**Round robot vacuum cleaner, cordless**

**Who needs it**
- People in flats with hard floors, low rugs and pets, who want the floor kept up daily.
- Most dust lies under beds and sofas, where taller robots can't go.

**Goals**
- Runs under furniture with 85 mm of clearance, and through a 360 mm gap between chair legs, everything that sticks out included.
- 3 kg at most.
- 100 minutes on a charge at normal power; 1,800 Pa of suction at full power.
- Holds 0.5 litre (0.15 kg) of dust, and is emptied without turning the robot over.
- Cleans right up to the skirting board.
- Travels at 0.2 m/s or more, crosses 15 mm thresholds and stays off stairs.
- Starts by hand or by phone over home Wi-Fi.
- Hair comes off every part that turns on the floor without tools.
- The top wipes clean and resists scratches.

**Abuse and environment**
- Someone steps on it: 500 N, anywhere on top.
- Stored and shipped down to -20 °C.

**Must fit**
- Our present dock: 19 V DC, two sprung contacts from below, 67 mm apart on centres.
- Battery to IEC 62133-2.

**Volume and cost**
- 100,000 a year.
- Shelf price 150 euros; ex-works cost 55 euros at most.

**Who makes it**
- We are a household appliance firm with our own assembly lines and toolroom. Our suppliers cover pressed and machined metal, die casting, plastics, rubber, foam, springs, glass, fasteners, plating, painting, motors and electronics.

---

**What the brief comes down to**

The robot weighs about 2.4 kg, or 2.55 kg with dust: 25 N on the floor. The hard cases are a foot over one wheel (500 N), a 15 mm step, and 100 minutes from a pack that fits under 85 mm.

**Staying low**

1. *Finding its way.* A laser turret maps rooms better, but the closed body is already 74 mm high, so even a 12 mm turret breaks the 85 mm limit. It also strains the cost. I use a bumper and infrared sensors: nine pairs ahead and one toward the right-hand wall.

2. *Top.* Painted sheet metal would shield the Wi-Fi aerial and plastic scratches, so the top is a 3 mm toughened glass disc, 310 mm across. It weighs 562 g, which the 3 kg limit allows. Cooling from 20 to -20 °C shrinks the ABS shell past the glass by about 70 × 10⁻⁶ × 40 × 155 = 0.4 mm at the rim. The glass therefore floats on eight foam tape pads with a 1 mm gap. Open, that gap and the one round the button's ring would collect dust, so a strip of closed-cell silicone sponge, 1.2 mm thick when free, fills both. At -20 °C the rim squeezes it to 0.6 mm, half its thickness.

3. *Emptying.* A bin lifted out of the top would need a lid cut through the glass. A drawer at the rear leaves the top whole. Battery and board go in front, the floor roller across the middle, and the fan to the left of the bin.

**Keeping the nose down**

4. The wheels stand 8 mm behind the middle and a caster 120 mm ahead of it. The 0.2 kg pack lies 83 mm ahead of the axles and outweighs 0.15 kg of dust 82 mm behind them.

**Wheels that drop, climb and bear a foot**

5. *Arm.* A separate gearbox on a swinging arm takes more width. Here the gearcase is the arm, and it pivots on the motor's axis, so the motor leads hardly move. It drops 25°, or 55.6 × sin 25° = 23.5 mm. A long tension spring pushes the tyre down, and a switch at the end of the drop tells that the robot has been lifted.

6. *Drive.* Each wheel has a 3 W brushed motor and three spur stages, 58.3 to 1. At 80 rpm the 64 mm tyre does 0.27 m/s. The rated 0.15 N m takes 1.3 W and pulls 4.7 N. To lift half the robot over a 15 mm edge takes 12.5 N × 27 mm = 0.34 N m; the peak is 0.6 N m. Lugs on the tyre help it to catch the edge.

7. *Axle.* With 500 N on one tyre, 9.4 mm from the middle of the inner bush, the 3.97 mm axle sees 4,700 N mm / 6.1 mm³ = 770 MPa. Bolt steel hardened to 38 HRC, about 1,200 MPa, bears that; the same steel unhardened would bend.

8. *Nose.* The bumper's lower edge is 16.2 mm up, so a 15 mm threshold passes beneath it and meets a chamfered chin. Two skids then lift the caster. With a pin pressed into the fork, hair on the caster roller's hubs would have to be cut. The pin is pressed into the roller instead, and both snap into the fork from below. The solid part of each cheek takes the load; a finger 1.5 mm thick and 6.9 mm long bends 0.3 mm to let the pin by, a strain of 1.5 × 1.5 × 0.3 / 6.9² = 1.4%, which acetal bears.

**Getting dirt to the roller**

9. *Roller.* A motor in line with the roller would take 38 mm of the 199 mm between the wheel wells. I lay it above the tunnel and keep a roller 148 mm long. The train of 7.3 to 1 gives 1,160 rpm; 0.045 N m at that speed is 5.5 W from an 8 W motor. The head floats on two pivots and rides on two glides.

10. *Edges.* Two side brushes of 77 mm radius stand 90 mm off the centre line. They reach 7 mm past the body and sweep inward to the roller. A screw would call for a screwdriver whenever hair winds up under them, so each hub snaps into a groove in its drive's hexagon. Its two nylon fingers, 1.05 mm thick and 4.2 mm long, bend 0.2 mm: a strain of 1.5 × 1.05 × 0.2 / 4.2² = 1.8%, which nylon bears.

**1,800 Pa in a small space**

11. Air runs from the roller through a flap, bin, mesh, foam, pleated filter, duct and fan, and out on the left. A larger fan wheel would take room from the bin. A 46 mm wheel at 23,000 rpm has a tip speed of 55 m/s; 1.2 × 55² is 3,600 Pa, of which the fan must turn half into pressure. I buy it complete, with its brushless motor.

12. Narrow beads press soft foam gaskets round the bin's two openings, so the drawer seats lightly. It goes 0.6 mm past home to let the latch rise.

**100 minutes**

13. Three 2.6 Ah cells give 28 Wh, or 77 minutes at the 22 W I allow for an average run. Four give 37.4 Wh and 102 minutes. The pack is bought with its protection board.

**Touch, stairs and dock**

14. The bumper moves 3 mm and turns two sprung levers, whose flags block the beams of optical switches. Three sensors look down; the side ones are 88 mm ahead of the wheels' contact, or 0.33 s at full speed.

15. Two nickelled brass pads, 67 mm apart, meet the dock. A rocker switch cuts the battery from every drive.

**How it is made**

- *Shells, bin, ducts, wheels:* injection-moulded ABS. At 100,000 a year the tools pay, and one shot forms bosses, seats and snaps. Walls are mostly 2 mm, with 0.6° of draft. The top shell's rim is sprayed with a hard, UV-cured lacquer, since bare ABS scratches.
- *Bumper:* moulded polycarbonate, black but clear to infrared.
- *Gearcases:* moulded PC-ABS, tougher round the pressed bushes.
- *Gears:* moulded, acetal against nylon, since unlike plastics wear each other less. Motor pinions are hobbed brass.
- *Axles, caster stem:* headed from wire.
- *Levers, latch, caster fork:* moulded acetal, for sliding and snapping.
- *Side brush hubs:* moulded nylon, which snaps and also takes the glue of the tufts.
- *Tyres, buffer:* moulded TPE and rubber.
- *Roller tube:* ABS extrusion, sawn, because its section is constant.
- *Gaskets, felts, fins, blade:* die-cut from sheet.
- *Springs, charging pads:* coiled wire; strip from a progressive die.
- *Boards:* FR4, etched and fitted with their parts by an electronics supplier.
- *Bought:* motors, fan, pack, glass, bushes, sensors, switches, filter element, bristles, sponge strip, screws.

**Leads**

Small leads use 2 A plugs. Pack, rocker and roller motor use 10 A plugs. The pack's plug is reached from the battery bay, and the button and rocker leads are long enough for the top to stand beside the chassis while plugged in.

**Order of assembly**

1. Build the wheel arms, brush drives, roller head, bumper, bin and top.
2. Fit down-looking sensors, charging pads, speaker, battery pad, caster and throat plate to the chassis.
3. Screw in the brush drives, duct and fan.
4. Lay in the wheel arms, screw their housings over them and fit the drop switches on top. Swing in the roller head, cap its pivots and hook the wheel springs.
5. Fit optical switches, levers, bumper and main board; plug in the leads.
6. Plug in the top and screw it on from below with six screws.
7. From below, fit battery, door, roller, guard and side brushes. Slide the bin in last.

For service, the guard opens with two thumb latches, the side brushes and the caster pull out, and the caster roller snaps out of its fork.

**Check against the brief**

The model still lacks two changes that this list calls for: the fan's reserve, and the drive wheels' hand catch with the room to draw them off.

- *Height 85 mm:* met, 74 mm.
- *Gap 360 mm:* met, 334 mm over the side bristles.
- *Mass 3 kg:* met on the estimate of 2.4 kg; to be weighed.
- *100 minutes:* 102 on paper, a thin margin on the 22 W I allow; that has to be added up drive by drive, then tested. If it falls short, the fan must turn slower at normal power. At full suction, about 36 W, it is 62.
- *1,800 Pa:* the fan's rating; to be tested with filter and leaks. These can only take away from it, so the fan must be ordered with a reserve, its size to be set by that test; it costs running time at full suction. The small, fast wheel may be noisy.
- *Dust:* about 0.55 litre to the brim, a thin margin; how much it takes before dust blocks the inlet flap is to be tested. The drawer comes out with the robot on the floor.
- *Skirting:* the side bristles overreach the body by 7 mm, so the robot must run nearer than that to the wall. Whether its wall sensor holds it there is to be tested.
- *Speed:* met, 0.27 m/s.
- *15 mm threshold:* the torque is there, but the belly's 11 mm of clearance is 4 mm short, and the roller head hangs lower still, even at the top of its 5° lift. Both land on the edge and take weight off the tyres. Whether their springs still give enough grip to drag the robot across has to be worked out; if not, springs, belly or the head's lift must change. That ride, and grip on a square edge, are then to be tested.
- *Stairs:* to be tested. Nothing looks down at the rear, so it may back up only over floor it has just crossed.
- *Hair without tools:* missed, because the drive wheels don't come off. They need a hand catch on the axle and more room in the well to draw them off, which has to be worked out and may shorten the roller. The main roller, the side brushes, the caster and its roller do come out by hand; how firmly the snaps hold is to be tested.
- *500 N:* the axle holds; the rest of the path, from the glass down to the wheel, is to be tested. A foot over the nose loads the caster instead: its 2 mm pin, fork and seat have to be worked out.
- *-20 °C:* the glass gap is wide enough; whether its seal stays soft in the cold, and the rest, are to be tested.
- *Start and Wi-Fi:* met by hand, with the button. The main board carries the radio; starting by phone, and the range under the glass, are to be tested.
- *Top:* met on the glass. How well the sponge in the gaps wipes clean, and how long the lacquer keeps scratches off the narrow ABS rim, are to be tested. The button's own running gap, 0.2 mm, stays open and can collect dust; if a cloth doesn't clear it, a thin skin must cover button and ring.
- *Dock:* pad spacing met; charging is to be tested.
- *IEC 62133-2:* the certificate must come with the pack.
- *Cost:* not costed; pieces, assembly and tools have to be added up against the 55 euros before release. Infrared in place of a laser, brushed motors, and pinions and gears shared between drives serve it.

One more trade-off: the roller's acetal journal has 0.2 mm of play in its bush, so that it stays free when warm. The roller sits that much looser.

design.py (build123d, millimetres) builds the pieces and their assembly, and ends with product, the parts list, where each made piece names the folder of its shop programs. Its other words: bodies: what moves as one, the first standing still; joins: how the copies of a body hold; joints: a tree, each at 0 in the pose drawn; stops: copies that meet at the end of a range; couples: gears, screws, belts and cables; followers: pushed along until they touch; rolls: how it runs on the floor; springs: their two ends; cables: drawn only; order: each copy with the way it comes from, and how far; show: about six seconds of the product at work; along: threaded on before the wire is fixed; limbs: a latch, tab or flap that bends as part of its piece; yearly: how many are made in a year; spec: the ratings, loads, sizes and flows of such a product; drives: what moves each axis; tools: tool points with their payload. Part 1 of 4:

FILE: design.py
"""Slim round robot vacuum, 320 x 74. +y is forward, +x its right side; bearings round the rim count from +x."""
import math
from functools import cache

from build123d import *


# Moulding and fastening
WALL = 2
DRAFT = 0.6
LEAN = math.tan(math.radians(DRAFT))
PLAY = 0.2  # running fit of moulded pieces, on the diameter
BIG, BIG_PILOT, BIG_HOLE = 2.9, 2.3, 3.2  # tapping screw 2.9 x 9.5
SMALL, SMALL_PILOT, SMALL_HOLE = 2.2, 1.7, 2.5  # tapping screw 2.2 x 6.5
PC_PILOT = 1.9  # for that screw in polycarbonate, which cracks round a tight one
SMALL_BOSS = 5
WASHER_T = 0.5
SIDES = (1, -1)  # right, left

# Body
R = 160
Z_BASE, Z_FLOOR, Z_LIP = 11, 13, 15.8
Z_DECK, Z_SEAT, Z_RIM = 68.2, 70.2, 72.8
RIM_ROUND = 3
SPRUE_HOLE, SPRUE_Y, DIMPLE_DEPTH = 8, 40, 0.3  # sprues are drilled out
GLASS_R, GLASS_T, GLASS_GAP, GLASS_HOLE, SEAL_H = 155, 3, 1, 28.4, 2.4  # the gaps take the shell's shrinkage down to -20 C; a sponge strip fills them
TAPE, TAPE_R, TAPES, TAPE_SUNK = (20, 40, 1), 135, 8, 0.8  # the glass floats on pads of acrylic foam tape
LIP_R0, LIP_R1 = 155.4, 157.4
CHIN_FROM, Z_CHIN = 45, 15.4  # the chin is chamfered to ride onto a 15 mm threshold
SKID_X, SKID, RIB_T = 13, (155, 140, 134.5, 4), 1.8  # skids lift the caster over it
TOWERS = [(149, 4), (-149, 4), (77, 47), (-77, 47), (106, -90), (-76, -118)]  # shell screws
Z_TOWER = 55

# Button
BUTTON_Y, BUTTON_D, RING_D, RING_NECK, Z_BUTTON = 75, 21.2, 26.4, 24, 74
LAMP_X, LAMP_D = -33, 4
KEY_BOARD = (-39, 24, -9, 9)  # about the button
KEY_SCREW_X, KEY_LEAD_X, Z_KEY_BOARD, KEY_BOARD_T = 17.5, -26, 61.5, 1
TACT_H, TACT_TRAVEL, BUTTON_FLANGE, BUTTON_PLAY = 4.3, 0.25, 1.3, 0.3

# Side panels and switch
PANEL_BEARING, PANEL_W, PANEL_Z0, PANEL_Z1, PANEL_CORNER = -30.3, 55, 25.5, 59.5, 5
PANEL_SUNK, PANEL_FLANGE = 0.2, 2
VENT_SLIDE = PANEL_BEARING - 90  # the left window is moulded square to the right one
VENT_SKEW = -180 - PANEL_BEARING - VENT_SLIDE
SWITCH_Y, SWITCH_Z, SWITCH_SEAT = 8.7, 41.7, 154.3
POCKET_W, POCKET_H = 17, 22.4
CUT_W, CUT_L = 13, 19.2  # cut-out of a 21 x 15 rocker switch
VENT_W, VENT_H, VENT_PITCH, VENTS, FOAM_SEAT = 36, 3, 5.2, 5, 154.2  # exhaust

# Bumper
BUMP = 3  # travel; at rest it stands so far ahead of the body
BUMPER_END, STRIP_END = 18, 24.4
Z_STRIP, Z_BUMPER, Z_BUMPER_TOP = 16.2, 28.2, 61
BUMPER_LIP_R, BUMPER_BOSS_R = 153, 154.4
BUMPER_BOSSES = (19, 48, 84, 96, 132, 161)  # bearings, between the obstacle sensors
BUFFER_Z0, BUFFER_Z1, BUFFER_T, BUFFER_START = 22, 27.2, 1.8, 9.5
GUIDE, GUIDE_D = (62, 135), 5
LEVER, LEVER_Z, LEVER_PIN = (30, 140), 36, 4.4
LEVER_REACH, LEVER_TAIL, LEVER_TIP_D, LEVER_SPRING_X, LEVER_T = 28, 24, 5, 14, 3.6
LEVER_SEAT_Y = 123
OPTO, OPTO_Z, OPTO_EARS = (27.6, 116), 20, 9.5  # slotted optical switch
EYE_R, EYE_Z, EYE_FROM, EYE_PITCH, EYE_PAIRS, EYE_LEAD = 151.2, 52, 42, 12, 9, 120  # obstacle sensors
EYE_HOLDER, EYE_SPACING, WALL_EYE = (11, 7), 5, 12.5  # the wall sensor looks out to the right

# Gearcases: z runs along the shafts from the motor's face, x along the train
CASE_DEPTH, CASE_T, CASE_LIP, CASE_BOSS = 12, 14, 3, 15.7
GEAR_Z0, GEAR_Z1, GEAR_FACE, END_PLAY = 2.6, 11.5, 4, 0.2
PINION, SHIFT, BACKLASH = 12, 0.35, 0.06
PIN_D, PIN_L, PINION_L, PINION_GRIP, KNURL_GRIP = 2, 14, 4.5, 0.02, 0.08
M1, M2, M3 = 0.5, 0.6, 0.8
FIRST, SECOND, FINAL = 44, 52, 44  # wheel train, 58.3 to 1
IDLER, ROLLER_TEETH = 34, 24  # roller train after the first gear, 7.3 to 1
BRUSH_FIRST, BRUSH_FINAL = 60, 64  # brush train, 26.7 to 1
X_FIRST = M1 * (PINION + FIRST) / 2
X_SECOND = X_FIRST + M2 * (PINION + SECOND) / 2
X_AXLE = X_SECOND + M3 * (PINION + FINAL) / 2
IDLER_TURN = -90  # the roller train is bent, so that its motor can rise under the deck
ROLLER_TURN = IDLER_TURN + 4 * 360 / IDLER
IDLER_AT = X_FIRST, -M2 * (PINION + IDLER) / 2
ROLLER_AT = tuple(v + M2 * (IDLER + ROLLER_TEETH) / 2 * f(math.radians(ROLLER_TURN)) for v, f in zip(IDLER_AT, (math.cos, math.sin)))
X_BRUSH_FIRST = M1 * (PINION + BRUSH_FIRST) / 2
X_BRUSH = X_BRUSH_FIRST + M1 * (PINION + BRUSH_FINAL) / 2
CAN_D, CAN_BOSS, CAN_SCREWS, WHEEL_CAN_L, BRUSH_CAN_L, SHAFT_D, SHAFT_L = 24.4, 6.4, 8.5, 30.8, 18.4, 2, 10.5  # 370 and 310 size motors
BIG_CAN_D, BIG_CAN_BOSS, BIG_CAN_SCREWS, BIG_CAN_L, BIG_SHAFT_D, BIG_SHAFT_L = 27.7, 10, 8, 37.8, 2.3, 12  # 385 size motor

# Wheel modules
WHEEL_R, HUB_R, WHEEL_W, TREAD, LUGS, SPOKES, TYRE_KEY, TYRE_KEY_W = 32, 28, 16, 1.4, 18, 6, 0.8, 6
WHEEL_Y, ARM_X, DROP = -8, 121.5, 25  # the axles lie behind the middle, so that the caster stays down with a full bin
PIVOT_Y = WHEEL_Y + X_AXLE
ARM_HULL = [(0, 0, 14.5), (X_AXLE, 0, 21)]
ARM_PINS = [(X_FIRST, 0), (X_SECOND, 0)]
ARM_EARS = [(12, 15.4), (12, -15.4), (X_AXLE + 21.7, 0)]
SLEEVE_D, SLEEVE_L, TRUNNION_D = 28.4, 23, 7
OUTER_BUSH_Z = 10.6  # the outer bush reaches into the case, so that its boss swings clear of the well's wall
AXLE_HUB_END, AXLE_Z1 = OUTER_BUSH_Z - END_PLAY, OUTER_BUSH_Z + 4
AXLE_D, KNURL_D, AXLE_END_D, AXLE_Z0, AXLE_FLAT, FLAT_L, END_CHAMFER = 3.97, 4.03, 3.95, -15, 1.5, 10, 0.3
WELL = (99.3, 140.8, WHEEL_Y - 36.3, PIVOT_Y + 17.6)
WELL_CORNER, WELL_WALL, Z_ROOF, HOOD_X, HOOD_R = 5, 2.2, 55.3, 125.2, 35.8
WELL_EARS = [(95, -28.5), (144.8, -32), (144.8, 25)]
HORN_T, HORN_L, SPRING_ARM, SPRING_X, SPRING_EYE_Y, HORN_EYE = 4, 27.3, 30.6, 129.5, WHEEL_Y - 26.5, 1.6
DROP_SWITCH, DROP_SWITCH_H, SWITCH_PEGS, SWITCH_HINGE, SWITCH_FREE = (118.5, PIVOT_Y - 20), 5.8, 3.25, (-5.4, 5.3), 12.5  # the horn presses it at the end of the drop

# Caster
CASTER_Y, TRAIL, CASTER_R, CASTER_W, CASTER_TREAD = 120, 6, 10, 14, 12
FORK_R, Z_FORK, Z_CASTER_ROOF, Z_CASTER_BOSS = 17.5, 21.5, 29.8, 37
STEM_D, STEM_L, STEM_HEAD, GROOVE_Z, GROOVE_D, GROOVE_W = 3.97, 26.5, (6.5, 1.2), 22.7, 3.2, 1.9  # two fingers snap into the groove; the caster pulls out for cleaning

# Roller head. It floats on two arms, and rides the floor on the guard's glides with bristles and fins pressed 1 mm in
HEAD_PIVOT, HEAD_LIFT, Z_HEAD = (64, 32), 5, 15.5
HEAD_ARM_X, HEAD_ARM_T, PIVOT_D, PIVOT_X, PIVOT_SCREWS = 62, 3, 5, 66.5, 5.6
LUG_X, LUG_Y = 74, -27  # the lugs land on the floor of the chassis when the robot is lifted
ROLLER_Y, ROLLER_Z, ROLLER_R, TUNNEL_R, TRAIN_SLOPE = 3, 18, 19, 20.5, 12
TUNNEL_X0, TUNNEL_X1, BLOCK_X, BLOCK_W, BLOCK_L, POCKET_X = -81, 80, 75, 14, 11, 93
TUBE_D, TUBE_L, TUBE_HEX, TUBE_X, FIN_T, FIN_ROOT, DRIVE_SQUARE = 20, 148, 12, -3, 1, 7.6, 4.5
ROLLER_HULL = [(0, 0, 14), (*ROLLER_AT, 12), (X_FIRST, 0, 13.9)]
ROLLER_EARS = [(27.5, 6.8), (-1.6, -19), (38, -21.7)]
ROLLER_PINS = [(X_FIRST, 0), IDLER_AT]
SPIGOT_D, ROLLER_HUB_D, HUB_BUSH_Z, STUB_BUSH_Z, STUB_Z = 17, 10 - PLAY, -0.9, 10.7, 6.5  # the roller gear runs in two sintered bushes
THROAT_X, THROAT_W, THROAT_Z0, THROAT_Z1, INLET_Z1 = 10, 48, 26, 39, 45
FLANGE_R, FLANGE_W, FLANGE_Y, Z_FLANGE, PILE_W, PILE_T = 90, 62, -22.3, 51, 4, 2.5  # the throat's flange is round about the pivot, and slides on a pile strip
MOUTH_W, MOUTH_Y, Z_MOUTH, Z_MOUTH_POST, MOUTH_RIBS = 72, -30.3, 57, 42, 20
HEAD_OPENING = (-99, 99, -24, 26.6)
GUARD_X0, GUARD_X1, Z_GUARD, Z_KNEE, GUARD_MOUTH, GLIDE_XS, GLIDE_Y = -98.5, 95, 3.5, 9.5, 16, (-90, 87), -1
BLADE_L, BLADE_W, BLADE_SLOPE, Z_BLADE = 148, 13, 55, 11
HOOK_XS, HOOK_W, HOOK_LEDGE = (-55, 60), 8, 1.5
CLIP_X, CLIP_W, CLIP_T, CLIP_Y0, CLIP_Y1, Z_CLIP, BARB, RAMP_Y = 35, 12, 1.6, 27.6, 33.8, 29.5, 0.8, 46  # the guard's thumb latches

# Side brushes
BRUSH, BRUSH_CASE_Z, BRUSH_SLANT, BRUSH_R = (90, 90), 34, 30, 77  # the bristles reach 7 past the widest line
BRUSH_ARMS = (0, 180)
BRUSH_HULL = [(0, 0, 14.5), (X_BRUSH_FIRST, 0, 18.3), (X_BRUSH, 0, 19.3), (X_BRUSH_FIRST, 0, 18.3)]
BRUSH_EARS = [(27.5, 19.5), (27.5, -19.5), (-15.3, 0)]
BRUSH_FEET = [(8, 20.5), (8, -20.5)]
BRUSH_HEX, HEX_Z0, HEX_Z1, BRUSH_BOSS_END = 5, 18, 24, 16.7
BRUSH_GROOVE_Z, BRUSH_GROOVE_D, BRUSH_GROOVE_W = 19, 4.4, 1  # the hub's fingers snap into this groove

# Bin
BIN_BEARING, Z_BIN_TOP = -43, 62.8
LATCH_W, LATCH_Z0, LATCH_Z1, Z_LEDGE, LEDGE_H = 26.4, 26.5, 60.3, 36.2, 5
BIN_FRONT, BIN_RIGHT, BIN_R, BIN_FLAT, BIN_WALL, Z_BIN = -35, 86, 146, -144.7, 2.5, 13.2
BIN_CORNER, SLANT, SLANT_L = -42, 12, 75  # the slanted wall wedges onto the duct's gasket
PAN_X0, PAN_X1, BAY_RIGHT, Z_BAY = -34, 78, 92.6, 60.3
HINGE_Y, HINGE_Z, HINGE_XS, KNUCKLE_R, KNUCKLE_W, HINGE_PIN_L, LID_SWING = -31.8, 60.3, (76, -32), 2.5, 4, 10, 264.4
CATCH_Y, CATCH_W, Z_CATCH, CATCH_BEND, BIN_TRAVEL = -105, 14, 49, 6, 250
BIN_TOWER_R, BIN_TOWER_BEARINGS, Z_BIN_TOWER = 152, (-105, -64), 50
FILTER_W, FILTER_H, FILTER_T, FILTER_GAP, FILTER_EAR, FILTER_KEY = 61, 43.4, 22, 2.25, 2, 8
MESH_Z, PREFILTER_Z, PLEATS_Z, PLEATS, Z_RAIL, RAIL_SLOPE = 1.5, 2, 5, 23, 32, 6
OUTLET_W, OUTLET_Z0, OUTLET_Z1 = 54, 22, 53
BEAD_OUT, BEAD_W, INLET_BEAD, OUTLET_BEAD = 3, 1.2, 1.9, 1.2  # narrow beads press the gaskets, so the bin seats lightly
OVERTRAVEL, LEAD_IN, LID_LIP, LID_SEAL, LID_GAP = 0.6, 1.2, 5, 1.5, 1.05  # the bin goes a little past home, for the hook to rise
LATCH_SPRING_Y = -151.2
LATCH_HOOK = 5.5  # higher than the latch's travel, so that it stays in its slot in the face

# Fan and duct, in the frame of the bin's slanted wall
FAN_AT, FAN_R, Z_FAN, FAN_H, FAN_INLET = (42.5, 10.5), 28, 30, 20, 26
NOZZLE_L, NOZZLE_W, FAN_EARS = 30, 18, [(28.6, 16.5), (-20, 33.5), (0, -33)]  # about the fan, which blows toward its -x
FAN_RPM = 23000  # at full suction
Z_GROMMET, GROMMET_H = 36.5, 4.5
DUCT_W, DUCT_GAP, RISER, Z_RISER, Z_DUCT, DUCT_R, Z_DUCT_FOOT = 68, 3.2, 13.7, 59, 28, 19, 14.4
DUCT_HATS, Z_HAT = [(21, -17), (53, 31.5)], 19.5
EXHAUST_W, EXHAUST_H, EXHAUST_T, EXHAUST_RIM = 50, 30, 1.5, 152

# Electrics
BAY = (-48.5, 48.5, 55, 95)  # battery bay
PACK, PACK_X, Z_BAY_ROOF, DOOR_T, DOOR_EAR = (75, 38, 38), -10.5, 52.2, 1.8, (54.2, 75)
BOARD = [(62, 54), (62, 92), (40, 128), (-40, 128), (-62, 92), (-62, 54)]
BOARD_HOLES = [(56, 60), (-56, 60), (14, 122), (-14, 122)]
Z_BOARD, BOARD_T = 56.5, 1.6
CLIFFS, CLIFF = [(0, 146.3), (118, 80), (-118, 80)], (16, 7, 10)
PAD_AT, PAD, PAD_T, PAD_TAB, PAD_TAB_H = (33.5, 116), (15, 18), 0.4, 5, 7
SPEAKER_AT, SPEAKER_D = (118, -64), 28
# pitch, depth, height, and how far the plug stands out
PH, VH = (2, 7.6, 4.8, 2.5), (3.96, 11, 8.5, 7)  # JST PH, 2 A, and JST VH, 10 A; side entry
PACK_SOCKET, PACK_PLUG = (33.5, 75), (3.96, 9.5, 8.5, 7)  # JST VH, top entry, under the board: it is reached from the battery bay
PIN_ROW, PACK_ROW, POWER_PIN = {PH: 6.25, VH: 9}, 0.55, 1.7  # the pins lie so far behind a side-entry socket's mouth, and beside the middle of the battery's
# Sockets of the main board: its edge (from that corner of BOARD to the next), how far along it, the ways and the kind
SOCKETS = {
    "switch": (5, 92, 2, VH), "speaker": (5, 74, 2, PH), "button": (5, 56, 5, PH), "fan": (5, 42, 4, PH), "roller": (5, 30, 2, VH),
    "right wheel": (0, 19.5, 6, PH), "right drop": (0, 32, 2, PH), "right cliff": (1, 9, 3, PH), "wall": (1, 21, 3, PH), "right brush": (1, 31, 2, PH),
    "right bump": (2, 16, 3, PH), "dock": (2, 35.5, 2, PH), "front cliff": (2, 44.5, 3, PH), "left bump": (2, 64, 3, PH),
    "left brush": (3, 11, 2, PH), "obstacle": (3, 22, 5, PH), "left cliff": (3, 33.5, 3, PH), "left drop": (4, 6, 2, PH), "left wheel": (4, 18.5, 6, PH),
}


# ---------------------------------------------------------------- outlines and features
def polar(r, bearing, at=(0, 0)):
    return at[0] + r * math.cos(math.radians(bearing)), at[1] + r * math.sin(math.radians(bearing))


def both(*points):
    return [(s * x, y) for x, y in points for s in SIDES]


def poly(*corners):
    """A polygon; a third number rounds that corner."""
    points = [c[:2] for c in corners]
    if sum(a[0] * b[1] - b[0] * a[1] for a, b in zip(points, points[1:] + points[:1])) < 0:
        points.reverse()
    face = Face(Wire.make_polygon(points))
    for x, y, radius in (c for c in corners if len(c) == 3 and c[2]):
        face = face.fillet_2d(radius, [face.vertices().sort_by_distance((x, y, 0))[0]])
    return face


def rect(x0, x1, y0, y1, r=0):
    return poly((x0, y0, r), (x1, y0, r), (x1, y1, r), (x0, y1, r))


def patch(w, h, at=(0, 0), r=0):
    return rect(at[0] - w / 2, at[0] + w / 2, at[1] - h / 2, at[1] + h / 2, r)


def disc(d, at=(0, 0)):
    return Pos(*at) * Face(Wire.make_circle(d / 2))


def discs(d, places):
    return [disc(d, at) for at in places]


def hexagon(flats):
    return poly(*[polar(flats / math.sqrt(3), 60 * k) for k in range(6)])


def hull(circles, less=0):
    """A belt round circles (x, y, radius), which it meets counter-clockwise."""
    rings = [((x, y), r - less) for x, y, r in circles]
    spans = list(zip(rings, rings[1:] + rings[:1]))
    ways = [math.degrees(math.atan2(b[1] - a[1], b[0] - a[0]) - math.acos((ra - rb) / math.dist(a, b))) for (a, ra), (b, rb) in spans]
    edges = []
    for ((a, ra), (b, rb)), came, way in zip(spans, ways[-1:] + ways, ways):
        edges.append(Edge.make_three_point_arc(*[polar(ra, came + (way - came) % 360 * t, a) for t in (0, 0.5, 1)]))
        edges.append(Edge.make_line(polar(ra, way, a), polar(rb, way, b)))
    return Face(Wire(edges))


def slot(a, b, w):
    return hull([(*a, w / 2), (*b, w / 2)])


def wedge(start, end, reach=400):
    return poly((0, 0), *[polar(reach, start + (end - start) * k / 3) for k in range(4)])


def teeth(module, count, shift):
    """Involute gear of 20 degrees. Pinions have a tooth on +x, wheels a gap."""
    pitch, pressure = module * count / 2, math.radians(20)
    base, root, tip = pitch * math.cos(pressure), pitch + module * (shift - 1.25), pitch + module * (shift + 1)
    involute = lambda a: math.tan(a) - a
    half = lambda r: math.degrees((module * (math.pi / 2 + 2 * shift * math.tan(pressure)) - BACKLASH) / (2 * pitch) + involute(pressure) - involute(math.acos(min(base / r, 1))))
    foot = base if base > root + 0.15 * module else root
    flank, edges, step = (foot, (foot + tip) / 2, tip), [], 360 / count
    for k in range(count):
        mid = step * (k + (shift < 0) / 2)
        for s in SIDES:
            edges.append(Edge.make_three_point_arc(*[polar(r, mid + s * half(r)) for r in flank]))
            if foot > root:
                edges.append(Edge.make_line(polar(root, mid + s * half(root)), polar(foot, mid + s * half(foot))))
        edges.append(Edge.make_line(polar(tip, mid - half(tip)), polar(tip, mid + half(tip))))
        edges.append(Edge.make_line(polar(root, mid + half(root)), polar(root, mid + step - half(root))))
    face = Face(Wire.combine(edges, 1e-6)[0])
    return face if face.normal_at().Z > 0 else -face


def drawn(outlines, z0, z1, draft=DRAFT, on=Plane.XY):
    """Outlines extruded from z0 to z1 of a plane; the sides lean in toward z1 by the draft."""
    solids = []
    for face in (f for outline in (outlines if isinstance(outlines, list) else [outlines]) for f in outline.faces()):
        prism = Solid.extrude(Pos(0, 0, z0) * face, (0, 0, z1 - z0))
        if draft:
            prism = prism.draft([f for f in prism.faces() if abs(f.normal_at().Z) < 0.5], Plane((0, 0, z0), z_dir=(0, 0, z1 - z0)), draft)
        solids.append(on.location * prism)
    return solids[0] if len(solids) == 1 else solids


def turned(*profile, start=0, sweep=360):
    """A profile of (radius, z) revolved about z."""
    return Rot(0, 0, start) * Solid.revolve(Plane.XZ.location * poly(*profile), sweep, Axis.Z)


def pad(outlines, z0, z1, draft=DRAFT, on=Plane.XY):
    add(drawn(outlines, z0, z1, draft, on))


def pocket(outlines, z0, z1, draft=DRAFT, on=Plane.XY):
    add(drawn(outlines, z0, z1, draft, on), mode=Mode.SUBTRACT)


def holes(d, places, z0, z1, on=Plane.XY):
    pocket(discs(d, places), z0, z1, 0, on)


def bosses(places, z0, z1, d=SMALL_BOSS, pilot=SMALL_PILOT):
    """Screw bosses from a wall at z0 to their face at z1, cored a little into the wall."""
    pad(discs(d, places), z1, z0, -DRAFT)
    pocket(discs(pilot, places), z1, z0 + math.copysign(0.6, z0 - z1))


def towers(places, z0, z1, bore, hole, roof=WALL, wall=1.6):
    """Hollow posts, cored from the underside at z0 up to their roof."""
    pad(discs(bore + 2 * wall, places), z1, z0 + 1, -DRAFT)
    pocket(discs(bore, places), z1 - roof, z0 - 2, -DRAFT)
    holes(hole, places, z1, z1 - roof)


def lead_in(d, places, z, way=1, size=0.5):
    """Chamfers the mouths, at z, of holes that run that way."""
    add([Pos(*at, z) * turned((0, 0), (d / 2 + size, 0), (d / 2, way * size), (0, way * size)) for at in places], mode=Mode.SUBTRACT)


def bush_seat(d, places, floor, mouth):
    """Grips a sintered bush over 3 mm; the rest is wider and leads it in."""
    grip = floor + math.copysign(3, mouth - floor)
    holes(d - 0.06, places, floor, grip)
    pocket(discs(d + 0.1, places), grip, mouth, -DRAFT)


def lean(z, foot=Z_FLOOR):
    return (z - foot) * LEAN


def skin(z, under=0):
    """Radius of the side wall at a height, or so far under its surface."""
    return R - lean(z) - under


def drum(under, z0=Z_BASE, z1=Z_DECK):
    return turned((0, z0), (skin(z0, under), z0), (skin(z1, under), z1), (0, z1))


def on_plane(place, x, y, z=0):
    return tuple((place * Pos(x, y, z)).position)[:2]


# ---------------------------------------------------------------- where the modules lie
ARM = {s: Plane((s * ARM_X, PIVOT_Y, WHEEL_R), (0, -1, 0), (s, 0, 0)).location for s in SIDES}
ROLLER_CASE = Plane((TUNNEL_X0 - WALL, ROLLER_Y, ROLLER_Z), (0, *polar(-1, TRAIN_SLOPE)), (-1, 0, 0)).location * Pos(*ROLLER_AT).inverse()
ROLLER_FIXINGS = [tuple((ROLLER_CASE * Pos(*at)).position)[1:] for at in ROLLER_EARS[:2]]
HEAD_DROP = math.degrees(math.asin((Z_HEAD - Z_FLOOR) / (HEAD_PIVOT[0] - LUG_Y)))
Z_HEAD_STOP = polar(FLANGE_R, math.degrees(math.asin((Z_FLANGE - HEAD_PIVOT[1]) / FLANGE_R)) + HEAD_LIFT, HEAD_PIVOT)[1]
CAP_SCREWS = [(s * PIVOT_X, HEAD_PIVOT[0] + t * PIVOT_SCREWS) for s in SIDES for t in SIDES]
Z_CAP = HEAD_PIVOT[1] + (PIVOT_D + PLAY) / 2
BRUSH_MOTOR = polar(X_BRUSH, 180 - BRUSH_SLANT, BRUSH)
BRUSH_CASE = {s: Plane((s * BRUSH_MOTOR[0], BRUSH_MOTOR[1], BRUSH_CASE_Z), polar(1, 90 - s * (90 + BRUSH_SLANT)) + (0,), (0, 0, -1)).location for s in SIDES}
BIN_LEFT, BIN_KNEE = polar(SLANT_L, -90 - SLANT, (BIN_CORNER, BIN_FRONT))
SLANT_WALL = Location((*polar(SLANT_L / 2, -90 - SLANT, (BIN_CORNER, BIN_FRONT)), 0), 180 - SLANT)  # x points out of the bin
SLANT_FACE = Plane(SLANT_WALL * Plane.YZ.location)
FAN = on_plane(SLANT_WALL, *FAN_AT)
FAN_BASE = Location((*FAN, Z_FAN), -PANEL_BEARING)  # it blows at the vent
FAN_POSTS = [on_plane(FAN_BASE, *at) for at in FAN_EARS]
VENT = Rot(0, 0, VENT_SLIDE + VENT_SKEW) * Plane.YZ.location  # z points out through the vent
TAPE_PLACES = [Rot(0, 0, 360 * (k + 0.5) / TAPES) * Pos(TAPE_R, 0) for k in range(TAPES)]
BIN_TOWERS = [polar(BIN_TOWER_R, a) for a in BIN_TOWER_BEARINGS]
BUMPER_SCREWS = [polar(BUMPER_BOSS_R, a) for a in BUMPER_BOSSES]
OPTO_SCREWS = both(*[(OPTO[0], OPTO[1] + s * OPTO_EARS) for s in SIDES])
KEY_SCREWS = both((KEY_SCREW_X, BUTTON_Y))
PANEL_BEARINGS = (PANEL_BEARING, VENT_SLIDE)
PANEL_Z = (PANEL_Z0 + PANEL_Z1) / 2
Z_LID = Z_BIN_TOP - WALL
Z_BIN_RIM, Z_FILTER_TOP, Z_INLET, Z_OUTLET = Z_LID - LID_GAP, Z_BIN + WALL + FILTER_H, (THROAT_Z0 + INLET_Z1) / 2, (OUTLET_Z0 + OUTLET_Z1) / 2
Z_KEY = Z_KEY_BOARD + KEY_BOARD_T
LATCH_TRAVEL = Z_LEDGE - LEDGE_H - LATCH_Z0
LEVER_TIP_Y = BUMP + math.sqrt(skin(LEVER_Z + LEVER_T / 2, WALL + LEVER_TIP_D / 2) ** 2 - (LEVER[0] + LEVER_REACH) ** 2) - LEVER[1]


# ---------------------------------------------------------------- shell and top
def panel_span(skew):
    """Middle and width, seen along x, of a panel that lies at that bearing."""
    ends = [polar(R, skew + s * math.degrees(math.asin(PANEL_W / 2 / R)))[1] for s in SIDES]
    return sum(ends) / 2, ends[0] - ends[1]


def panel_prism(skew, more=0):
    middle, wide = panel_span(skew)
    return drawn(patch(wide + 2 * more, PANEL_Z1 - PANEL_Z0 + 2 * more, (middle, PANEL_Z), PANEL_CORNER + more), R - 55, R + 90, 0, Plane.YZ)


def panel_windows():
    return [Rot(0, 0, bearing) * (panel_prism(skew, 0.15) - drum(8)) for bearing, skew in ((PANEL_BEARING, 0), (VENT_SLIDE, VENT_SKEW))]


def bumper_room():
    return drawn(poly((BUMPER_END - 0.3, 0), (2 * R, 0), (2 * R, Z_BUMPER_TOP + 0.5), (BUMPER_END + 0.4, Z_BUMPER_TOP + 0.5, 2)), -2 * R, 2 * R, 0, Plane.YZ)


def bin_sector(gap=0):
    return Pos(0, -gap) * wedge(-180 - BIN_BEARING, BIN_BEARING)


def make_top_shell():
    with BuildPart() as shell:
        add(turned((0, Z_SEAT), (GLASS_R + GLASS_GAP, Z_SEAT), (GLASS_R + GLASS_GAP, Z_RIM), (skin(Z_RIM), Z_RIM, RIM_ROUND), (R, Z_FLOOR),
                   (R - WALL, Z_FLOOR), (skin(Z_DECK, WALL), Z_DECK, 1), (0, Z_DECK)))
        add([bumper_room(), *panel_windows()], mode=Mode.SUBTRACT)
        pocket(bin_sector(), Z_BASE, Z_BIN_TOP + 0.5)
        # pockets for the glass's tape
        pad([at * patch(TAPE[0] + 5, TAPE[1] + 5, r=3) for at in TAPE_PLACES], Z_DECK, Z_DECK - 0.6, 0)
        pocket([at * patch(TAPE[0] + 1, TAPE[1] + 1, r=1) for at in TAPE_PLACES], Z_SEAT, Z_SEAT - TAPE_SUNK, 0)
        # ribs that keep the throat plate and the bin's lid down, and end the head's lift
        for y0, y1, z in ((MOUTH_Y - 1, MOUTH_Y + 3.5, Z_MOUTH + 0.1), (MOUTH_Y + 3, FLANGE_Y + 4, Z_HEAD_STOP)):
            pad([rect(x - 0.7, x + 0.7, y0, y1) for x in (THROAT_X - MOUTH_RIBS, THROAT_X + MOUTH_RIBS)], Z_DECK, z)
        pad([rect(x, x + 1.3, -130, -40) for x in (-25, 20, 65)], Z_DECK, Z_BIN_TOP + 0.3)
        pad([patch(8, 1.3, at) for at in both(DROP_SWITCH)], Z_DECK, Z_ROOF + DROP_SWITCH_H + 0.2)  # keep the drop switches on their pegs
        bosses(TOWERS, Z_DECK, Z_TOWER, 6, BIG_PILOT)
        bosses(KEY_SCREWS, Z_DECK, Z_KEY)
        holes(RING_NECK + 0.1, [(0, BUTTON_Y)], Z_DECK, Z_SEAT)
        holes(LAMP_D + 0.1, [(LAMP_X, BUTTON_Y)], Z_DECK, Z_SEAT)
        holes(SPRUE_HOLE, [(0, 0)], Z_DECK, Z_SEAT)  # where the sprue is drilled out
    return shell.part


def make_top_plate():
    with BuildPart() as plate:
        Cylinder(GLASS_R, GLASS_T, align=(Align.CENTER, Align.CENTER, Align.MIN))
        fillet(plate.edges().group_by(Axis.Z)[-1], 1.2)
        holes(GLASS_HOLE, [(0, BUTTON_Y)], 0, GLASS_T)
    return plate.part


def make_button_ring():
    bore, top = BUTTON_D / 2 + 0.15, Z_BUTTON - Z_DECK
    with BuildPart() as ring:
        add(turned((bore + top * LEAN, 0), (RING_NECK / 2, 0), (RING_NECK / 2, WALL), (RING_D / 2, WALL), (RING_D / 2 - 0.04, top, 0.4), (bore, top, 0.3)))
    return ring.part


def make_button():
    top, foot = Z_BUTTON - Z_DECK, Z_KEY + TACT_H - Z_DECK
    with BuildPart() as button:
        pad(disc(RING_NECK), -BUTTON_PLAY - BUTTON_FLANGE, -BUTTON_PLAY, 0)
        pad(disc(BUTTON_D), -BUTTON_PLAY, top)
        fillet(button.edges().group_by(Axis.Z)[-1], 0.5)
        pocket(disc(BUTTON_D - 3), -BUTTON_PLAY - BUTTON_FLANGE, top - 1.6)
        pad(disc(2.6), top - 1.6, foot)  # bears on the tact switch
    return button.part


def make_light_guide():  # over the Wi-Fi and status lamps
    with BuildPart() as guide:
        pad(disc(LAMP_D), 0, WALL, 0)
        pad(disc(LAMP_D + 2.5), -1.2, 0, 0)
        pad(disc(LAMP_D - 1), -1.2, -4, 0)
    return guide.part


def panel(skew=0):
    """A piece of the side wall that is drawn along +x, with a flange that is welded behind the shell."""
    with BuildPart() as plate:
        add(panel_prism(skew) & (drum(PANEL_SUNK) - drum(WALL + PANEL_SUNK)))
        add((panel_prism(skew, PANEL_FLANGE) - panel_prism(skew, -1.5)) & (drum(WALL) - drum(WALL + 1.3)))
    return plate.part


def make_switch_panel():
    at = SWITCH_Y, SWITCH_Z
    with BuildPart() as plate:
        add(panel())
        add(drawn(patch(POCKET_W + 3.2, POCKET_H + 3.2, at, 2.5), SWITCH_SEAT - 1.6, R, -DRAFT, Plane.YZ) & drum(1))
        pocket(patch(POCKET_W, POCKET_H, at, 1), SWITCH_SEAT, R + 1, -DRAFT, Plane.YZ)
        pocket(patch(CUT_W, CUT_L, at), SWITCH_SEAT, SWITCH_SEAT - 2, 0, Plane.YZ)
    return plate.part


def make_vent_panel():
    rows = [PANEL_Z + VENT_PITCH * (k - (VENTS - 1) / 2) for k in range(VENTS)]
    middle, wide = panel_span(VENT_SKEW)
    rim = patch(wide - 2, PANEL_Z1 - PANEL_Z0 - 2, (middle, PANEL_Z), 4) - patch(wide - 6.4, PANEL_Z1 - PANEL_Z0 - 6.4, (middle, PANEL_Z), 1.8)
    with BuildPart() as plate:
        add(panel(VENT_SKEW))
        add(drawn(rim, R - 10, R - 45, on=Plane.YZ) & drum(1) & Rot(0, 0, VENT_SKEW) * drawn(rect(FOAM_SEAT, R, -40, 40), 0, Z_DECK, 0))  # flat seat for the foam
        pocket([slot((middle - VENT_W / 2, z), (middle + VENT_W / 2, z), VENT_H) for z in rows], R - 6, R - 42, on=Plane.YZ)
    return plate.part


# ---------------------------------------------------------------- chassis
def well_outline(less=0):
    x0, x1, y0, y1 = WELL
    return poly((x0 + less, y0 + less), (x1 - less, y0 + less), (x1 - less, y1 - less, WELL_CORNER - less), (x0 + less, y1 - less))


def pivot_seats():
    with BuildPart() as seats:
        holes_at = [(PIVOT_Y, WHEEL_R)]
        pad(discs(SLEEVE_D + 0.1, holes_at), WELL[0] - 2, WELL[0] + 5, 0, Plane.YZ)
        pad(discs(TRUNNION_D + PLAY, holes_at), WELL[1] - 5, WELL[1] + 1, 0, Plane.YZ)
    return seats.part


def wheel_well():
    """The right well's curb, with the lower halves of the arm's pivot seats."""
    with BuildPart() as well:
        pad(well_outline() - well_outline(WELL_WALL), WHEEL_R, Z_FLOOR, -DRAFT)
        add(pivot_seats(), mode=Mode.SUBTRACT)
        pad([slot((x, y), (x + math.copysign(3, ARM_X - x), y), 4.4) for x, y in WELL_EARS], WHEEL_R, Z_FLOOR, -DRAFT)  # ties for the screw towers
        pocket(well_outline(WELL_WALL), WHEEL_R, Z_FLOOR)
    return well.part


def battery_room():
    return drawn(rect(*BAY, 2.5), Z_BASE, Z_BAY_ROOF)


def door_outline(less=0):
    x0, x1, y0, y1 = BAY
    return rect(x0 + less, x1 - less, y0 + less, y1 - less, 2.5 - less) + slot(*both(DOOR_EAR), 9 - 2 * less)


def cliff_window(at):
    return patch(CLIFF[0] + 0.2, CLIFF[1] - 2, at)


def chin():
    return turned((LIP_R0, Z_BASE), (R, Z_BASE), (R, Z_CHIN), start=CHIN_FROM, sweep=180 - 2 * CHIN_FROM)


def keel(x, root, *profile, thick=RIB_T):
    """A rib with a profile of (y, z), which thins from its root's level on."""
    ys, far = [y for y, _ in profile], max((z for _, z in profile), key=lambda z: abs(z - root))
    return drawn(poly(*profile), x - thick, x + thick, 0, Plane.YZ) & drawn(rect(x - thick / 2, x + thick / 2, min(ys) - 1, max(ys) + 1), root, far)


def mouth_edges(more=0):
    """The throat plate's wedges, or their grooves."""
    return drawn([patch(3.4 + 2 * more, WALL + 2 * more, (THROAT_X + s * (MOUTH_W / 2 - 1.7), MOUTH_Y + WALL / 2)) for s in SIDES], Z_FLOOR, Z_MOUTH, -DRAFT)


def pivot_notches():
    y, z = HEAD_PIVOT
    r = (PIVOT_D + PLAY) / 2
    return [drawn(disc(2 * r, HEAD_PIVOT) + rect(y - r, y + r, z, Z_CAP + 1), s * (PIVOT_X - 2), s * (PIVOT_X + 2), 0, Plane.YZ) for s in SIDES]


def stem_bore():
    """It has draft below the fingers."""
    r, top = STEM_D / 2 + 0.065, Z_FORK + GROOVE_Z + 0.4
    return Pos(0, CASTER_Y) * turned((0, Z_BASE), (r + lean(Z_CASTER_BOSS, Z_BASE), Z_BASE), (r, Z_CASTER_BOSS), (r, top), (0, top))


def caster_fingers():
    bore, bead, low, top = STEM_D / 2 + 0.065, GROOVE_D / 2 + 0.05, Z_FORK + GROOVE_Z - 0.3, Z_FORK + GROOVE_Z + GROOVE_W + 0.1
    ring = turned((bore, Z_CASTER_BOSS), (bore + 1.3, Z_CASTER_BOSS), (bore + 1.15, top), (bore, top), (bead, top - 0.4), (bead, low + 0.7), (bore, low))
    return Pos(0, CASTER_Y) * (ring & drawn(patch(10, 3), Z_CASTER_BOSS, top))


def sprue_dimple():
    """What the drill leaves of the sprue."""
    r = SPRUE_HOLE / 2
    return Pos(0, SPRUE_Y, Z_BASE) * turned((0, 0), (r, 0), (r, DIMPLE_DEPTH), (0, DIMPLE_DEPTH + r / math.tan(math.radians(59))))


def socket_width(ways, kind):
    return kind[0] * (ways - 1) + 3.9


def make_chassis():
    rear = bin_sector()
    bay_left = BIN_LEFT - 0.4
    rear_r, mouth_post = LIP_R1 - 0.4, MOUTH_W / 2 + 2.5
    x0, x1, y0, y1 = BAY
    with BuildPart() as chassis:
        # floor with its lip; chin and cheeks under the bumper
        add(turned((0, Z_BASE), (R - 1.2, Z_BASE), (R, Z_BASE + 1.2), (R, Z_FLOOR), (LIP_R1, Z_FLOOR), (LIP_R1, Z_LIP - 1.4), (LIP_R1 - 0.8, Z_LIP),
                   (LIP_R0, Z_LIP), (LIP_R0, Z_FLOOR), (0, Z_FLOOR)))
        pad((disc(2 * R) - disc(2 * R - 8)) & rect(-R - 1, R + 1, BUMPER_END + 0.2, R + 1), Z_FLOOR, Z_LIP)
        pad((disc(2 * R) - disc(2 * R - 5)) & rect(-R - 1, R + 1, BUMPER_END + 0.2, STRIP_END - 0.3), Z_FLOOR, Z_BUMPER - 0.4)
        # chamfer and skids for thresholds; the sprue's pad
        add(chin(), mode=Mode.SUBTRACT)
        nose, knee, tail, low = SKID
        add([keel(s * SKID_X, Z_BASE, (nose - 1, Z_BASE), (knee, low), (tail, low), (tail, Z_BASE)) for s in SIDES])
        pad(disc(SPRUE_HOLE + 1, (0, SPRUE_Y)), Z_FLOOR, Z_FLOOR + 2.2)
        add(sprue_dimple(), mode=Mode.SUBTRACT)
        # bin bay, with a lead-in at the floor's edge
        pocket(rear - disc(2 * rear_r), Z_BASE - 1, Z_LIP + 1, 0)
        pocket(rect(bay_left, BAY_RIGHT, -R, BIN_KNEE), Z_FLOOR, Z_LIP + 1, 0)
        add(turned((rear_r - LEAD_IN - 1, Z_FLOOR + 1), (R, Z_FLOOR + 1), (rear_r + 0.5, Z_FLOOR - LEAD_IN - 0.5), start=180, sweep=180)
            & drawn(rect(bay_left, BAY_RIGHT, -R, BIN_KNEE), Z_BASE, Z_LIP, 0), mode=Mode.SUBTRACT)
        pocket(rect(PAN_X0 - 0.25, PAN_X1 + 0.25, -R, BIN_FRONT + OVERTRAVEL), Z_BASE, Z_FLOOR, 0)
        behind = ((disc(313.6) - disc(308.6)) & bin_sector(2)) - rect(bay_left, BAY_RIGHT, -R, 0)
        walls = [rect(BAY_RIGHT, BAY_RIGHT + 2.5, -R, MOUTH_Y + 0.5) & disc(313), rect(bay_left - 2.5, bay_left, -R, BIN_KNEE + 1) & disc(313)]
        pad(behind + walls, Z_FLOOR, Z_BAY)
        pad(rect(THROAT_X + mouth_post - 1, BAY_RIGHT + 1.25, MOUTH_Y - WALL, MOUTH_Y + 0.5), Z_FLOOR, Z_MOUTH)
        pocket(patch(9, 9, WELL_EARS[0]), WHEEL_R, Z_BAY + 1, -DRAFT)  # room for the wheel housing's ear
        # grooved posts for the throat plate
        pad([patch(5, 3 * WALL, (THROAT_X + s * (mouth_post - 2.5), MOUTH_Y + WALL / 2)) for s in SIDES], Z_FLOOR, Z_MOUTH_POST)
        add(mouth_edges(0.05), mode=Mode.SUBTRACT)
        # wheel wells
        well = wheel_well()
        add([well, well.mirror(Plane.YZ)])
        towers(both(*WELL_EARS), Z_BASE, WHEEL_R, 3, BIG_PILOT, 9.5, 1.4)
        opening = poly((WELL[0] + 2.8, WELL[2] + 2.8), (WELL[1] - 2.5, WELL[2] + 2.8), (WELL[1] - 2.5, PIVOT_Y - 0.6), (ARM_X - 1.5, PIVOT_Y - 0.6),
                       (ARM_X - 1.5, PIVOT_Y - 13.6), (WELL[0] + 2.8, PIVOT_Y - 13.6))
        pocket([opening, opening.mirror(Plane.YZ)], Z_BASE, Z_FLOOR, 0)
        # opening for the head, with notches for the guard's hooks and latches; seats for its pivots
        notches = [patch(HOOK_W + 6, 5, (x, HEAD_OPENING[2])) for x in HOOK_XS] + [rect(s * CLIP_X - CLIP_W, s * CLIP_X + CLIP_W, ROLLER_Y, RAMP_Y + 1, 2) for s in SIDES]
        pocket(rect(*HEAD_OPENING) + notches, Z_BASE, Z_FLOOR, 0)
        pad([patch(2.4, 8, at) for at in both((PIVOT_X, HEAD_PIVOT[0]))], Z_CAP, Z_FLOOR, -DRAFT)
        towers(CAP_SCREWS, Z_BASE, Z_CAP, 2.8, SMALL_PILOT, 6, 1.2)
        add(pivot_notches(), mode=Mode.SUBTRACT)
        bosses([on_plane(SLANT_WALL, *at) for at in DUCT_HATS], Z_FLOOR, Z_HAT)
        # battery bay, with the door's ear seats and a window for the socket
        pad(rect(x0 - WALL, x1 + WALL, y0 - WALL, y1 + WALL, 4.5), Z_FLOOR, Z_BAY_ROOF + WALL)
        pad(slot(*both(DOOR_EAR), 13), Z_FLOOR, Z_FLOOR + 1.8, 0)
        add(battery_room(), mode=Mode.SUBTRACT)
        pocket(door_outline(), Z_BASE, Z_BASE + DOOR_T, 0)
        bosses(both(DOOR_EAR), Z_FLOOR, Z_HAT)
        holes(SMALL_PILOT, both(DOOR_EAR), Z_BASE, Z_HAT)
        pocket(patch(PACK_PLUG[2] + 1.5, socket_width(3, PACK_PLUG) + 1.5, PACK_SOCKET), Z_BAY_ROOF, Z_BAY_ROOF + WALL, 0)
        pad([patch(1.8, 4.5, (PACK_X + PACK[0] / 2 + 1.1, y)) for y in (y0 + 1.3, y1 - 1.3)], Z_BAY_ROOF, Z_BAY_ROOF - 24)  # keep the pack off the socket
        # caster well
        caster = [(0, CASTER_Y)]
        pad(discs(2 * FORK_R + 6, caster), Z_FLOOR, Z_CASTER_ROOF + WALL)
        pocket(discs(2 * FORK_R + 2, caster), Z_BASE, Z_CASTER_ROOF)
        pad(discs(8.6, caster), Z_CASTER_ROOF + WALL, Z_CASTER_BOSS)
        add(stem_bore(), mode=Mode.SUBTRACT)
        lead_in(STEM_D + 0.13, caster, Z_CASTER_ROOF)
        add(caster_fingers())
        # main board posts and shell towers
        pad([rect(math.copysign(x1 + 1, x), x, y - 1.3, y + 1.3) for x, y in BOARD_HOLES[:2]], Z_FLOOR, Z_BAY_ROOF + WALL)  # webs to the battery bay
        towers(BOARD_HOLES[:2], Z_BASE, Z_BOARD, 4, SMALL_PILOT, 6, 1.3)
        towers(BOARD_HOLES[2:], Z_CASTER_ROOF, Z_BOARD, 3, SMALL_PILOT, 6, 1.3)
        pad([rect(-20, 20, y, y + 1.5) for y in (66, 84)], Z_BAY_ROOF + WALL, Z_BOARD)
        towers(TOWERS, Z_BASE, Z_TOWER, 6.2, BIG_HOLE)
        # side brush collars and feet
        pad(discs(18, both(BRUSH)), Z_FLOOR, Z_FLOOR + 3, 0)
        pocket(discs(14.8, both(BRUSH)), Z_BASE, Z_FLOOR + 3)
        towers([on_plane(BRUSH_CASE[s], *at) for s in SIDES for at in BRUSH_FEET], Z_BASE, BRUSH_CASE_Z - WALL, 2.8, SMALL_PILOT, 6, 1.2)
        # bumper guides, lever posts, spring seats and switch bosses
        pad(discs(9, both(GUIDE)), Z_FLOOR, Z_STRIP - 0.1)
        pad(discs(GUIDE_D, both(GUIDE)), Z_STRIP - 0.1, Z_STRIP + WALL + 0.2, 0)
        holes(SMALL_PILOT, both(GUIDE), Z_BASE, Z_HAT)
        pocket(discs(4.5, both(GUIDE)), Z_BASE, Z_FLOOR + 0.5, 0)
        towers(both(LEVER), Z_BASE, LEVER_Z - 3.1, 3.4, SMALL_PILOT)
        bosses(both(LEVER), LEVER_Z - 3.1, LEVER_Z + 3.1, LEVER_PIN)
        seats = both((LEVER[0] + LEVER_SPRING_X, LEVER_SEAT_Y))
        pad([rect(x - 5, x + 5, y - 2.2, y + 5) - rect(x - 2.8, x + 2.8, y + 0.24, y + 6) for x, y in seats], Z_FLOOR, LEVER_Z + 4)
        bosses(OPTO_SCREWS, Z_FLOOR, OPTO_Z)
        # cliff sensor seats with snap arms, charging pad slots
        w, d, h = CLIFF
        pad([patch(w - 4, 1.2, (x, y + s * (d / 2 + 0.7))) for x, y in CLIFFS for s in SIDES], Z_FLOOR, Z_FLOOR + 3, 0)
        root, top = w / 2 + 0.1, Z_FLOOR + h
        for x, y in CLIFFS:
            for s in SIDES:
                arm = [(root, Z_FLOOR), (root, top), (root - 0.6, top), (root - 0.6, top + 0.5), (root + 0.3, top + 2), (root + 1.1, top + 2), (root + 1.3, Z_FLOOR)]
                add(drawn(poly(*[(x + s * u, z) for u, z in arm]), -y - 3, -y + 3, 0, Plane.XZ) & drawn(patch(30, 4.6, (x, y)), Z_FLOOR, top + 3))
        pocket([cliff_window(at) for at in CLIFFS], Z_BASE, Z_FLOOR, 0)
        pocket([patch(1.4, PAD_TAB + 0.4, (x + s * (PAD[0] / 2 + 0.5), y)) for x, y in both(PAD_AT) for s in SIDES], Z_BASE, Z_FLOOR, 0)
        # fan posts, speaker seat and its grille
        towers(FAN_POSTS, Z_BASE, Z_GROMMET, 3.4, SMALL_PILOT)
        bosses(FAN_POSTS, Z_GROMMET, Z_GROMMET + GROMMET_H, 4)
        pad(disc(SPEAKER_D + 3, SPEAKER_AT) - disc(SPEAKER_D + 0.3, SPEAKER_AT), Z_FLOOR, Z_FLOOR + 3, 0)
        holes(2.4, [SPEAKER_AT] + [polar(r, 360 * k / n, SPEAKER_AT) for r, n in ((5, 6), (9.7, 10)) for k in range(n)], Z_BASE, Z_FLOOR)
    return chassis.part


def make_battery_door():
    with BuildPart() as door:
        pad(door_outline(0.25), 0, DOOR_T, 0)
        holes(SMALL_HOLE, both(DOOR_EAR), 0, DOOR_T)
        pad(patch(1.2, 30, (PACK_X + PACK[0] / 2 + 0.9, DOOR_EAR[1])), DOOR_T, DOOR_T + 3, 0)  # keeps the pack clear of its lead
    return door.part


# ---------------------------------------------------------------- bumper
def bumper_ends():
    return drawn(poly((BUMPER_END, Z_BUMPER), (2 * R, Z_BUMPER), (2 * R, Z_BUMPER_TOP), (BUMPER_END + 0.4, Z_BUMPER_TOP, 1.5)), -2 * R, 2 * R, 0, Plane.YZ)

def make_bumper():
    under = Z_BUMPER_TOP - WALL
    with BuildPart() as bumper:
        add(turned((skin(Z_BUMPER), Z_BUMPER), (skin(Z_BUMPER_TOP), Z_BUMPER_TOP, 0.8), (BUMPER_LIP_R, Z_BUMPER_TOP), (BUMPER_LIP_R, under),
                   (skin(under, WALL), under), (skin(Z_BUMPER, WALL), Z_BUMPER), sweep=180))
        add(bumper_ends(), mode=Mode.INTERSECT)
        # bosses for the lower strip, cored from above
        lugs = [Rot(0, 0, a) * (disc(5.4, (BUMPER_BOSS_R, 0)) + rect(BUMPER_BOSS_R, R - 1.5, -1, 1)) for a in BUMPER_BOSSES]
        pad(lugs, under, Z_BUMPER)
        pad(discs(5.4, BUMPER_SCREWS), under, Z_BUMPER_TOP, 0)
        pocket(discs(2.8, BUMPER_SCREWS), Z_BUMPER_TOP, Z_BUMPER + 6)
        holes(PC_PILOT, BUMPER_SCREWS, Z_BUMPER, Z_BUMPER + 6)
    return bumper.part


def make_bumper_strip():
    top = Z_STRIP + WALL
    with BuildPart() as strip:
        add(turned((R - 3.3, Z_STRIP), (skin(Z_STRIP), Z_STRIP), (skin(Z_BUMPER), Z_BUMPER), (skin(Z_BUMPER, 1.7), Z_BUMPER), (R - WALL, top), (R - 3.3, top), sweep=180))
        add(drawn(rect(-R - 5, R + 5, STRIP_END, R + 5), Z_STRIP, Z_BUMPER), mode=Mode.INTERSECT)
        # screw towers and guide tabs
        pad([Rot(0, 0, a) * (disc(7.4, (BUMPER_BOSS_R, 0)) + rect(BUMPER_BOSS_R, R - 1.2, -2.5, 2.5)) for a in BUMPER_BOSSES], Z_STRIP, Z_BUMPER)
        pad([rect(x - 6, x + 6, y - BUMP - 5.5, R, 2) & disc(2 * R - 3) for x, y in both(GUIDE)], Z_STRIP, top, 0)
        pocket(discs(4.8, BUMPER_SCREWS), Z_STRIP, Z_BUMPER - WALL)
        holes(SMALL_HOLE, BUMPER_SCREWS, Z_STRIP, Z_BUMPER)
        pocket([patch(GUIDE_D + 0.3, GUIDE_D + BUMP, (x, y - BUMP / 2), 2) for x, y in both(GUIDE)], Z_STRIP, top, 0)
    return strip.part


def make_buffer():
    with BuildPart() as buffer:
        add(turned((skin(BUFFER_Z0), BUFFER_Z0), (skin(BUFFER_Z0, -BUFFER_T), BUFFER_Z0), (skin(BUFFER_Z1, -BUFFER_T), BUFFER_Z1, 0.6), (skin(BUFFER_Z1), BUFFER_Z1),
                   start=BUFFER_START, sweep=180 - 2 * BUFFER_START))
    return buffer.part


def make_bumper_lever():  # the same both ways up
    tip = LEVER_REACH, LEVER_TIP_Y
    with BuildPart() as lever:
        arms = disc(8) + [slot((0, 0), (LEVER_REACH - 8, 0), 3.6), slot((LEVER_REACH - 8, 0), tip, 3.6), disc(LEVER_TIP_D, tip), rect(-1.6, 1.6, -LEVER_TAIL + 4, 0),
                          rect(-1.6, 1.6, -LEVER_TAIL - 0.7, -LEVER_TAIL + 5)]
        pad(arms, -LEVER_T / 2, LEVER_T / 2, 0)
        pad(disc(7.6), -3, 3, 0)
        for s in SIDES:
            pad(patch(3.2, 1.4, (0, -LEVER_TAIL)), s * LEVER_T / 2, s * 9)  # flag
        pad(disc(3.2, (LEVER_SPRING_X, 0)), 0, 5.5, 0, Plane.XZ)  # spring peg
        holes(LEVER_PIN + 0.3, [(0, 0)], -3, 3)
    return lever.part


# ---------------------------------------------------------------- gears and gearcases
def motor_pinion(bore):
    with BuildPart() as pinion:
        pad(teeth(M1, PINION, SHIFT), 0, PINION_L, 0)
        holes(bore, [(0, 0)], 0, PINION_L)
    return pinion.part


def make_pinion(): return motor_pinion(SHAFT_D)  # on a knurled shaft
def make_roller_pinion(): return motor_pinion(BIG_SHAFT_D - PINION_GRIP)


def wheel_disc(module, count, face, way, hub_d, width=GEAR_FACE):
    """A toothed wheel, flat at one face and cored to a web from the other."""
    back = face + way * width
    return drawn(teeth(module, count, -SHIFT), face, back, 0) - drawn(disc(module * (count - 3.2) - 3.2) - disc(hub_d), back, face + way * WALL, 0)


def cluster(module, count, next_module, face, way):
    with BuildPart() as gear:
        add(wheel_disc(module, count, face, way, next_module * (PINION + 2 + 2 * SHIFT) + 0.2))
        pad(teeth(next_module, PINION, SHIFT), face + way * GEAR_FACE, face + way * (GEAR_Z1 - GEAR_Z0), 0)
        holes(PIN_D + PLAY, [(0, 0)], GEAR_Z0, GEAR_Z1)
    return gear.part


def make_first_gear():
    return cluster(M1, FIRST, M2, GEAR_Z0, 1)


def make_second_gear():
    return cluster(M2, SECOND, M3, GEAR_Z1, -1)


def make_brush_first_gear():
    return cluster(M1, BRUSH_FIRST, M1, GEAR_Z0, 1)


def make_axle_gear():
    with BuildPart() as gear:
        add(wheel_disc(M3, FINAL, GEAR_Z0, 1, 9, GEAR_FACE + 0.5))
        pad(disc(8.6), GEAR_Z0 + GEAR_FACE + 0.5, AXLE_HUB_END)
        holes(KNURL_D - KNURL_GRIP, [(0, 0)], GEAR_Z0, AXLE_HUB_END)
    return gear.part


def make_idler():
    with BuildPart() as gear:
        add(wheel_disc(M2, IDLER, GEAR_Z1, -1, 6))
        pad(disc(4.1), GEAR_Z1 - GEAR_FACE, GEAR_Z0)
        holes(PIN_D + PLAY, [(0, 0)], GEAR_Z0, GEAR_Z1)
    return gear.part


def make_roller_gear():
    shoulder, recess = HUB_BUSH_Z + 4 + END_PLAY, STUB_BUSH_Z - END_PLAY
    with BuildPart() as gear:
        pad(teeth(M2, ROLLER_TEETH, SHIFT), GEAR_Z1, GEAR_Z1 - GEAR_FACE, 0)
        pad(disc(ROLLER_HUB_D + 1.3), GEAR_Z1 - GEAR_FACE, shoulder)
        pad(disc(ROLLER_HUB_D), shoulder, -WALL, 0)  # journal
        chamfer(gear.edges().group_by(Axis.Z)[0], END_CHAMFER)
        pocket(patch(DRIVE_SQUARE + 0.25, DRIVE_SQUARE + 0.25), -WALL, STUB_Z - 1.5)
        pocket(disc(9.2), GEAR_Z1, recess, 0)
        holes(3 - KNURL_GRIP, [(0, 0)], STUB_Z, recess)  # pin 3 x 8
    return gear.part


def make_brush_gear():
    with BuildPart() as gear:
        add(wheel_disc(M1, BRUSH_FINAL, GEAR_Z1, -1, 7))
        pad(disc(5.2), GEAR_Z1 - GEAR_FACE, WALL + END_PLAY)
        pad(disc(4), WALL + END_PLAY, 0, 0)
        pad(disc(5.87), GEAR_Z1, HEX_Z0)
        pad(hexagon(BRUSH_HEX - 0.06), HEX_Z0, HEX_Z1)
        pocket(disc(7) - disc(BRUSH_GROOVE_D), BRUSH_GROOVE_Z, BRUSH_GROOVE_Z + BRUSH_GROOVE_W, 0)
        pocket(disc(SMALL_PILOT), HEX_Z1, HEX_Z1 - 12)  # cores the shaft
        pocket(disc(1.9), 0, GEAR_Z1)
    return gear.part


def gearcase(circles, ears, pins, motor_boss, motor_screws, screw_hole, backed=True):
    """A tray whose floor carries the motor and the gear pins. These are pressed in down to z = 0."""
    with BuildPart() as case:
        pad(hull(circles) + discs(SMALL_BOSS, ears), 0, CASE_DEPTH)
        pocket(hull(circles, WALL) - discs(SMALL_BOSS - 0.2, ears), CASE_DEPTH, WALL)
        pad(discs(5, pins), WALL, GEAR_Z0 - END_PLAY, 0)
        if backed:
            pad([backing - disc(CAN_D + 0.5) for backing in discs(5, pins)], 0, -1, 0)
        holes(PIN_D - KNURL_GRIP, pins, 0, GEAR_Z0)
        lead_in(PIN_D - KNURL_GRIP, pins, GEAR_Z0 - END_PLAY, -1, 0.2)
        for face, floor in ((CASE_DEPTH, CASE_DEPTH - 5.5), (0, 5.3)):
            pocket(discs(SMALL_PILOT, ears), face, floor)
        holes(motor_boss + 0.1, [(0, 0)], 0, WALL)
        holes(screw_hole, [(0, s * motor_screws) for s in SIDES], 0, WALL)
    return case.part


def gear_lid(circles, ears, pins, gears):
    """Its lip, left out beside the upper gears, finds the tray before the pins meet their holes."""
    seat = GEAR_Z1 + END_PLAY
    with BuildPart() as lid:
        pad(hull(circles, 0.12) + discs(SMALL_BOSS + 0.4, ears), CASE_DEPTH, CASE_T, 0)
        pad(hull(circles, WALL + 0.1), CASE_DEPTH, CASE_DEPTH - CASE_LIP, 4)
        pocket([hull(circles, WALL + 1.5), gears, *[patch(10.5, 10.5, at) for at in ears]], CASE_DEPTH, CASE_DEPTH - CASE_LIP, 0)
        pad(discs(5, pins), seat, CASE_BOSS, 0)
        holes(PIN_D + 0.05, pins, seat, PIN_L + 0.6)
        lead_in(PIN_D + 0.05, pins, seat)
        holes(SMALL_HOLE, ears, CASE_DEPTH, CASE_T)
    return lid.part


def horn_eye():
    return rect(HORN_EYE - 1.1, HORN_EYE + 2.4, -SPRING_ARM - 1.85, -SPRING_ARM + 1.85)
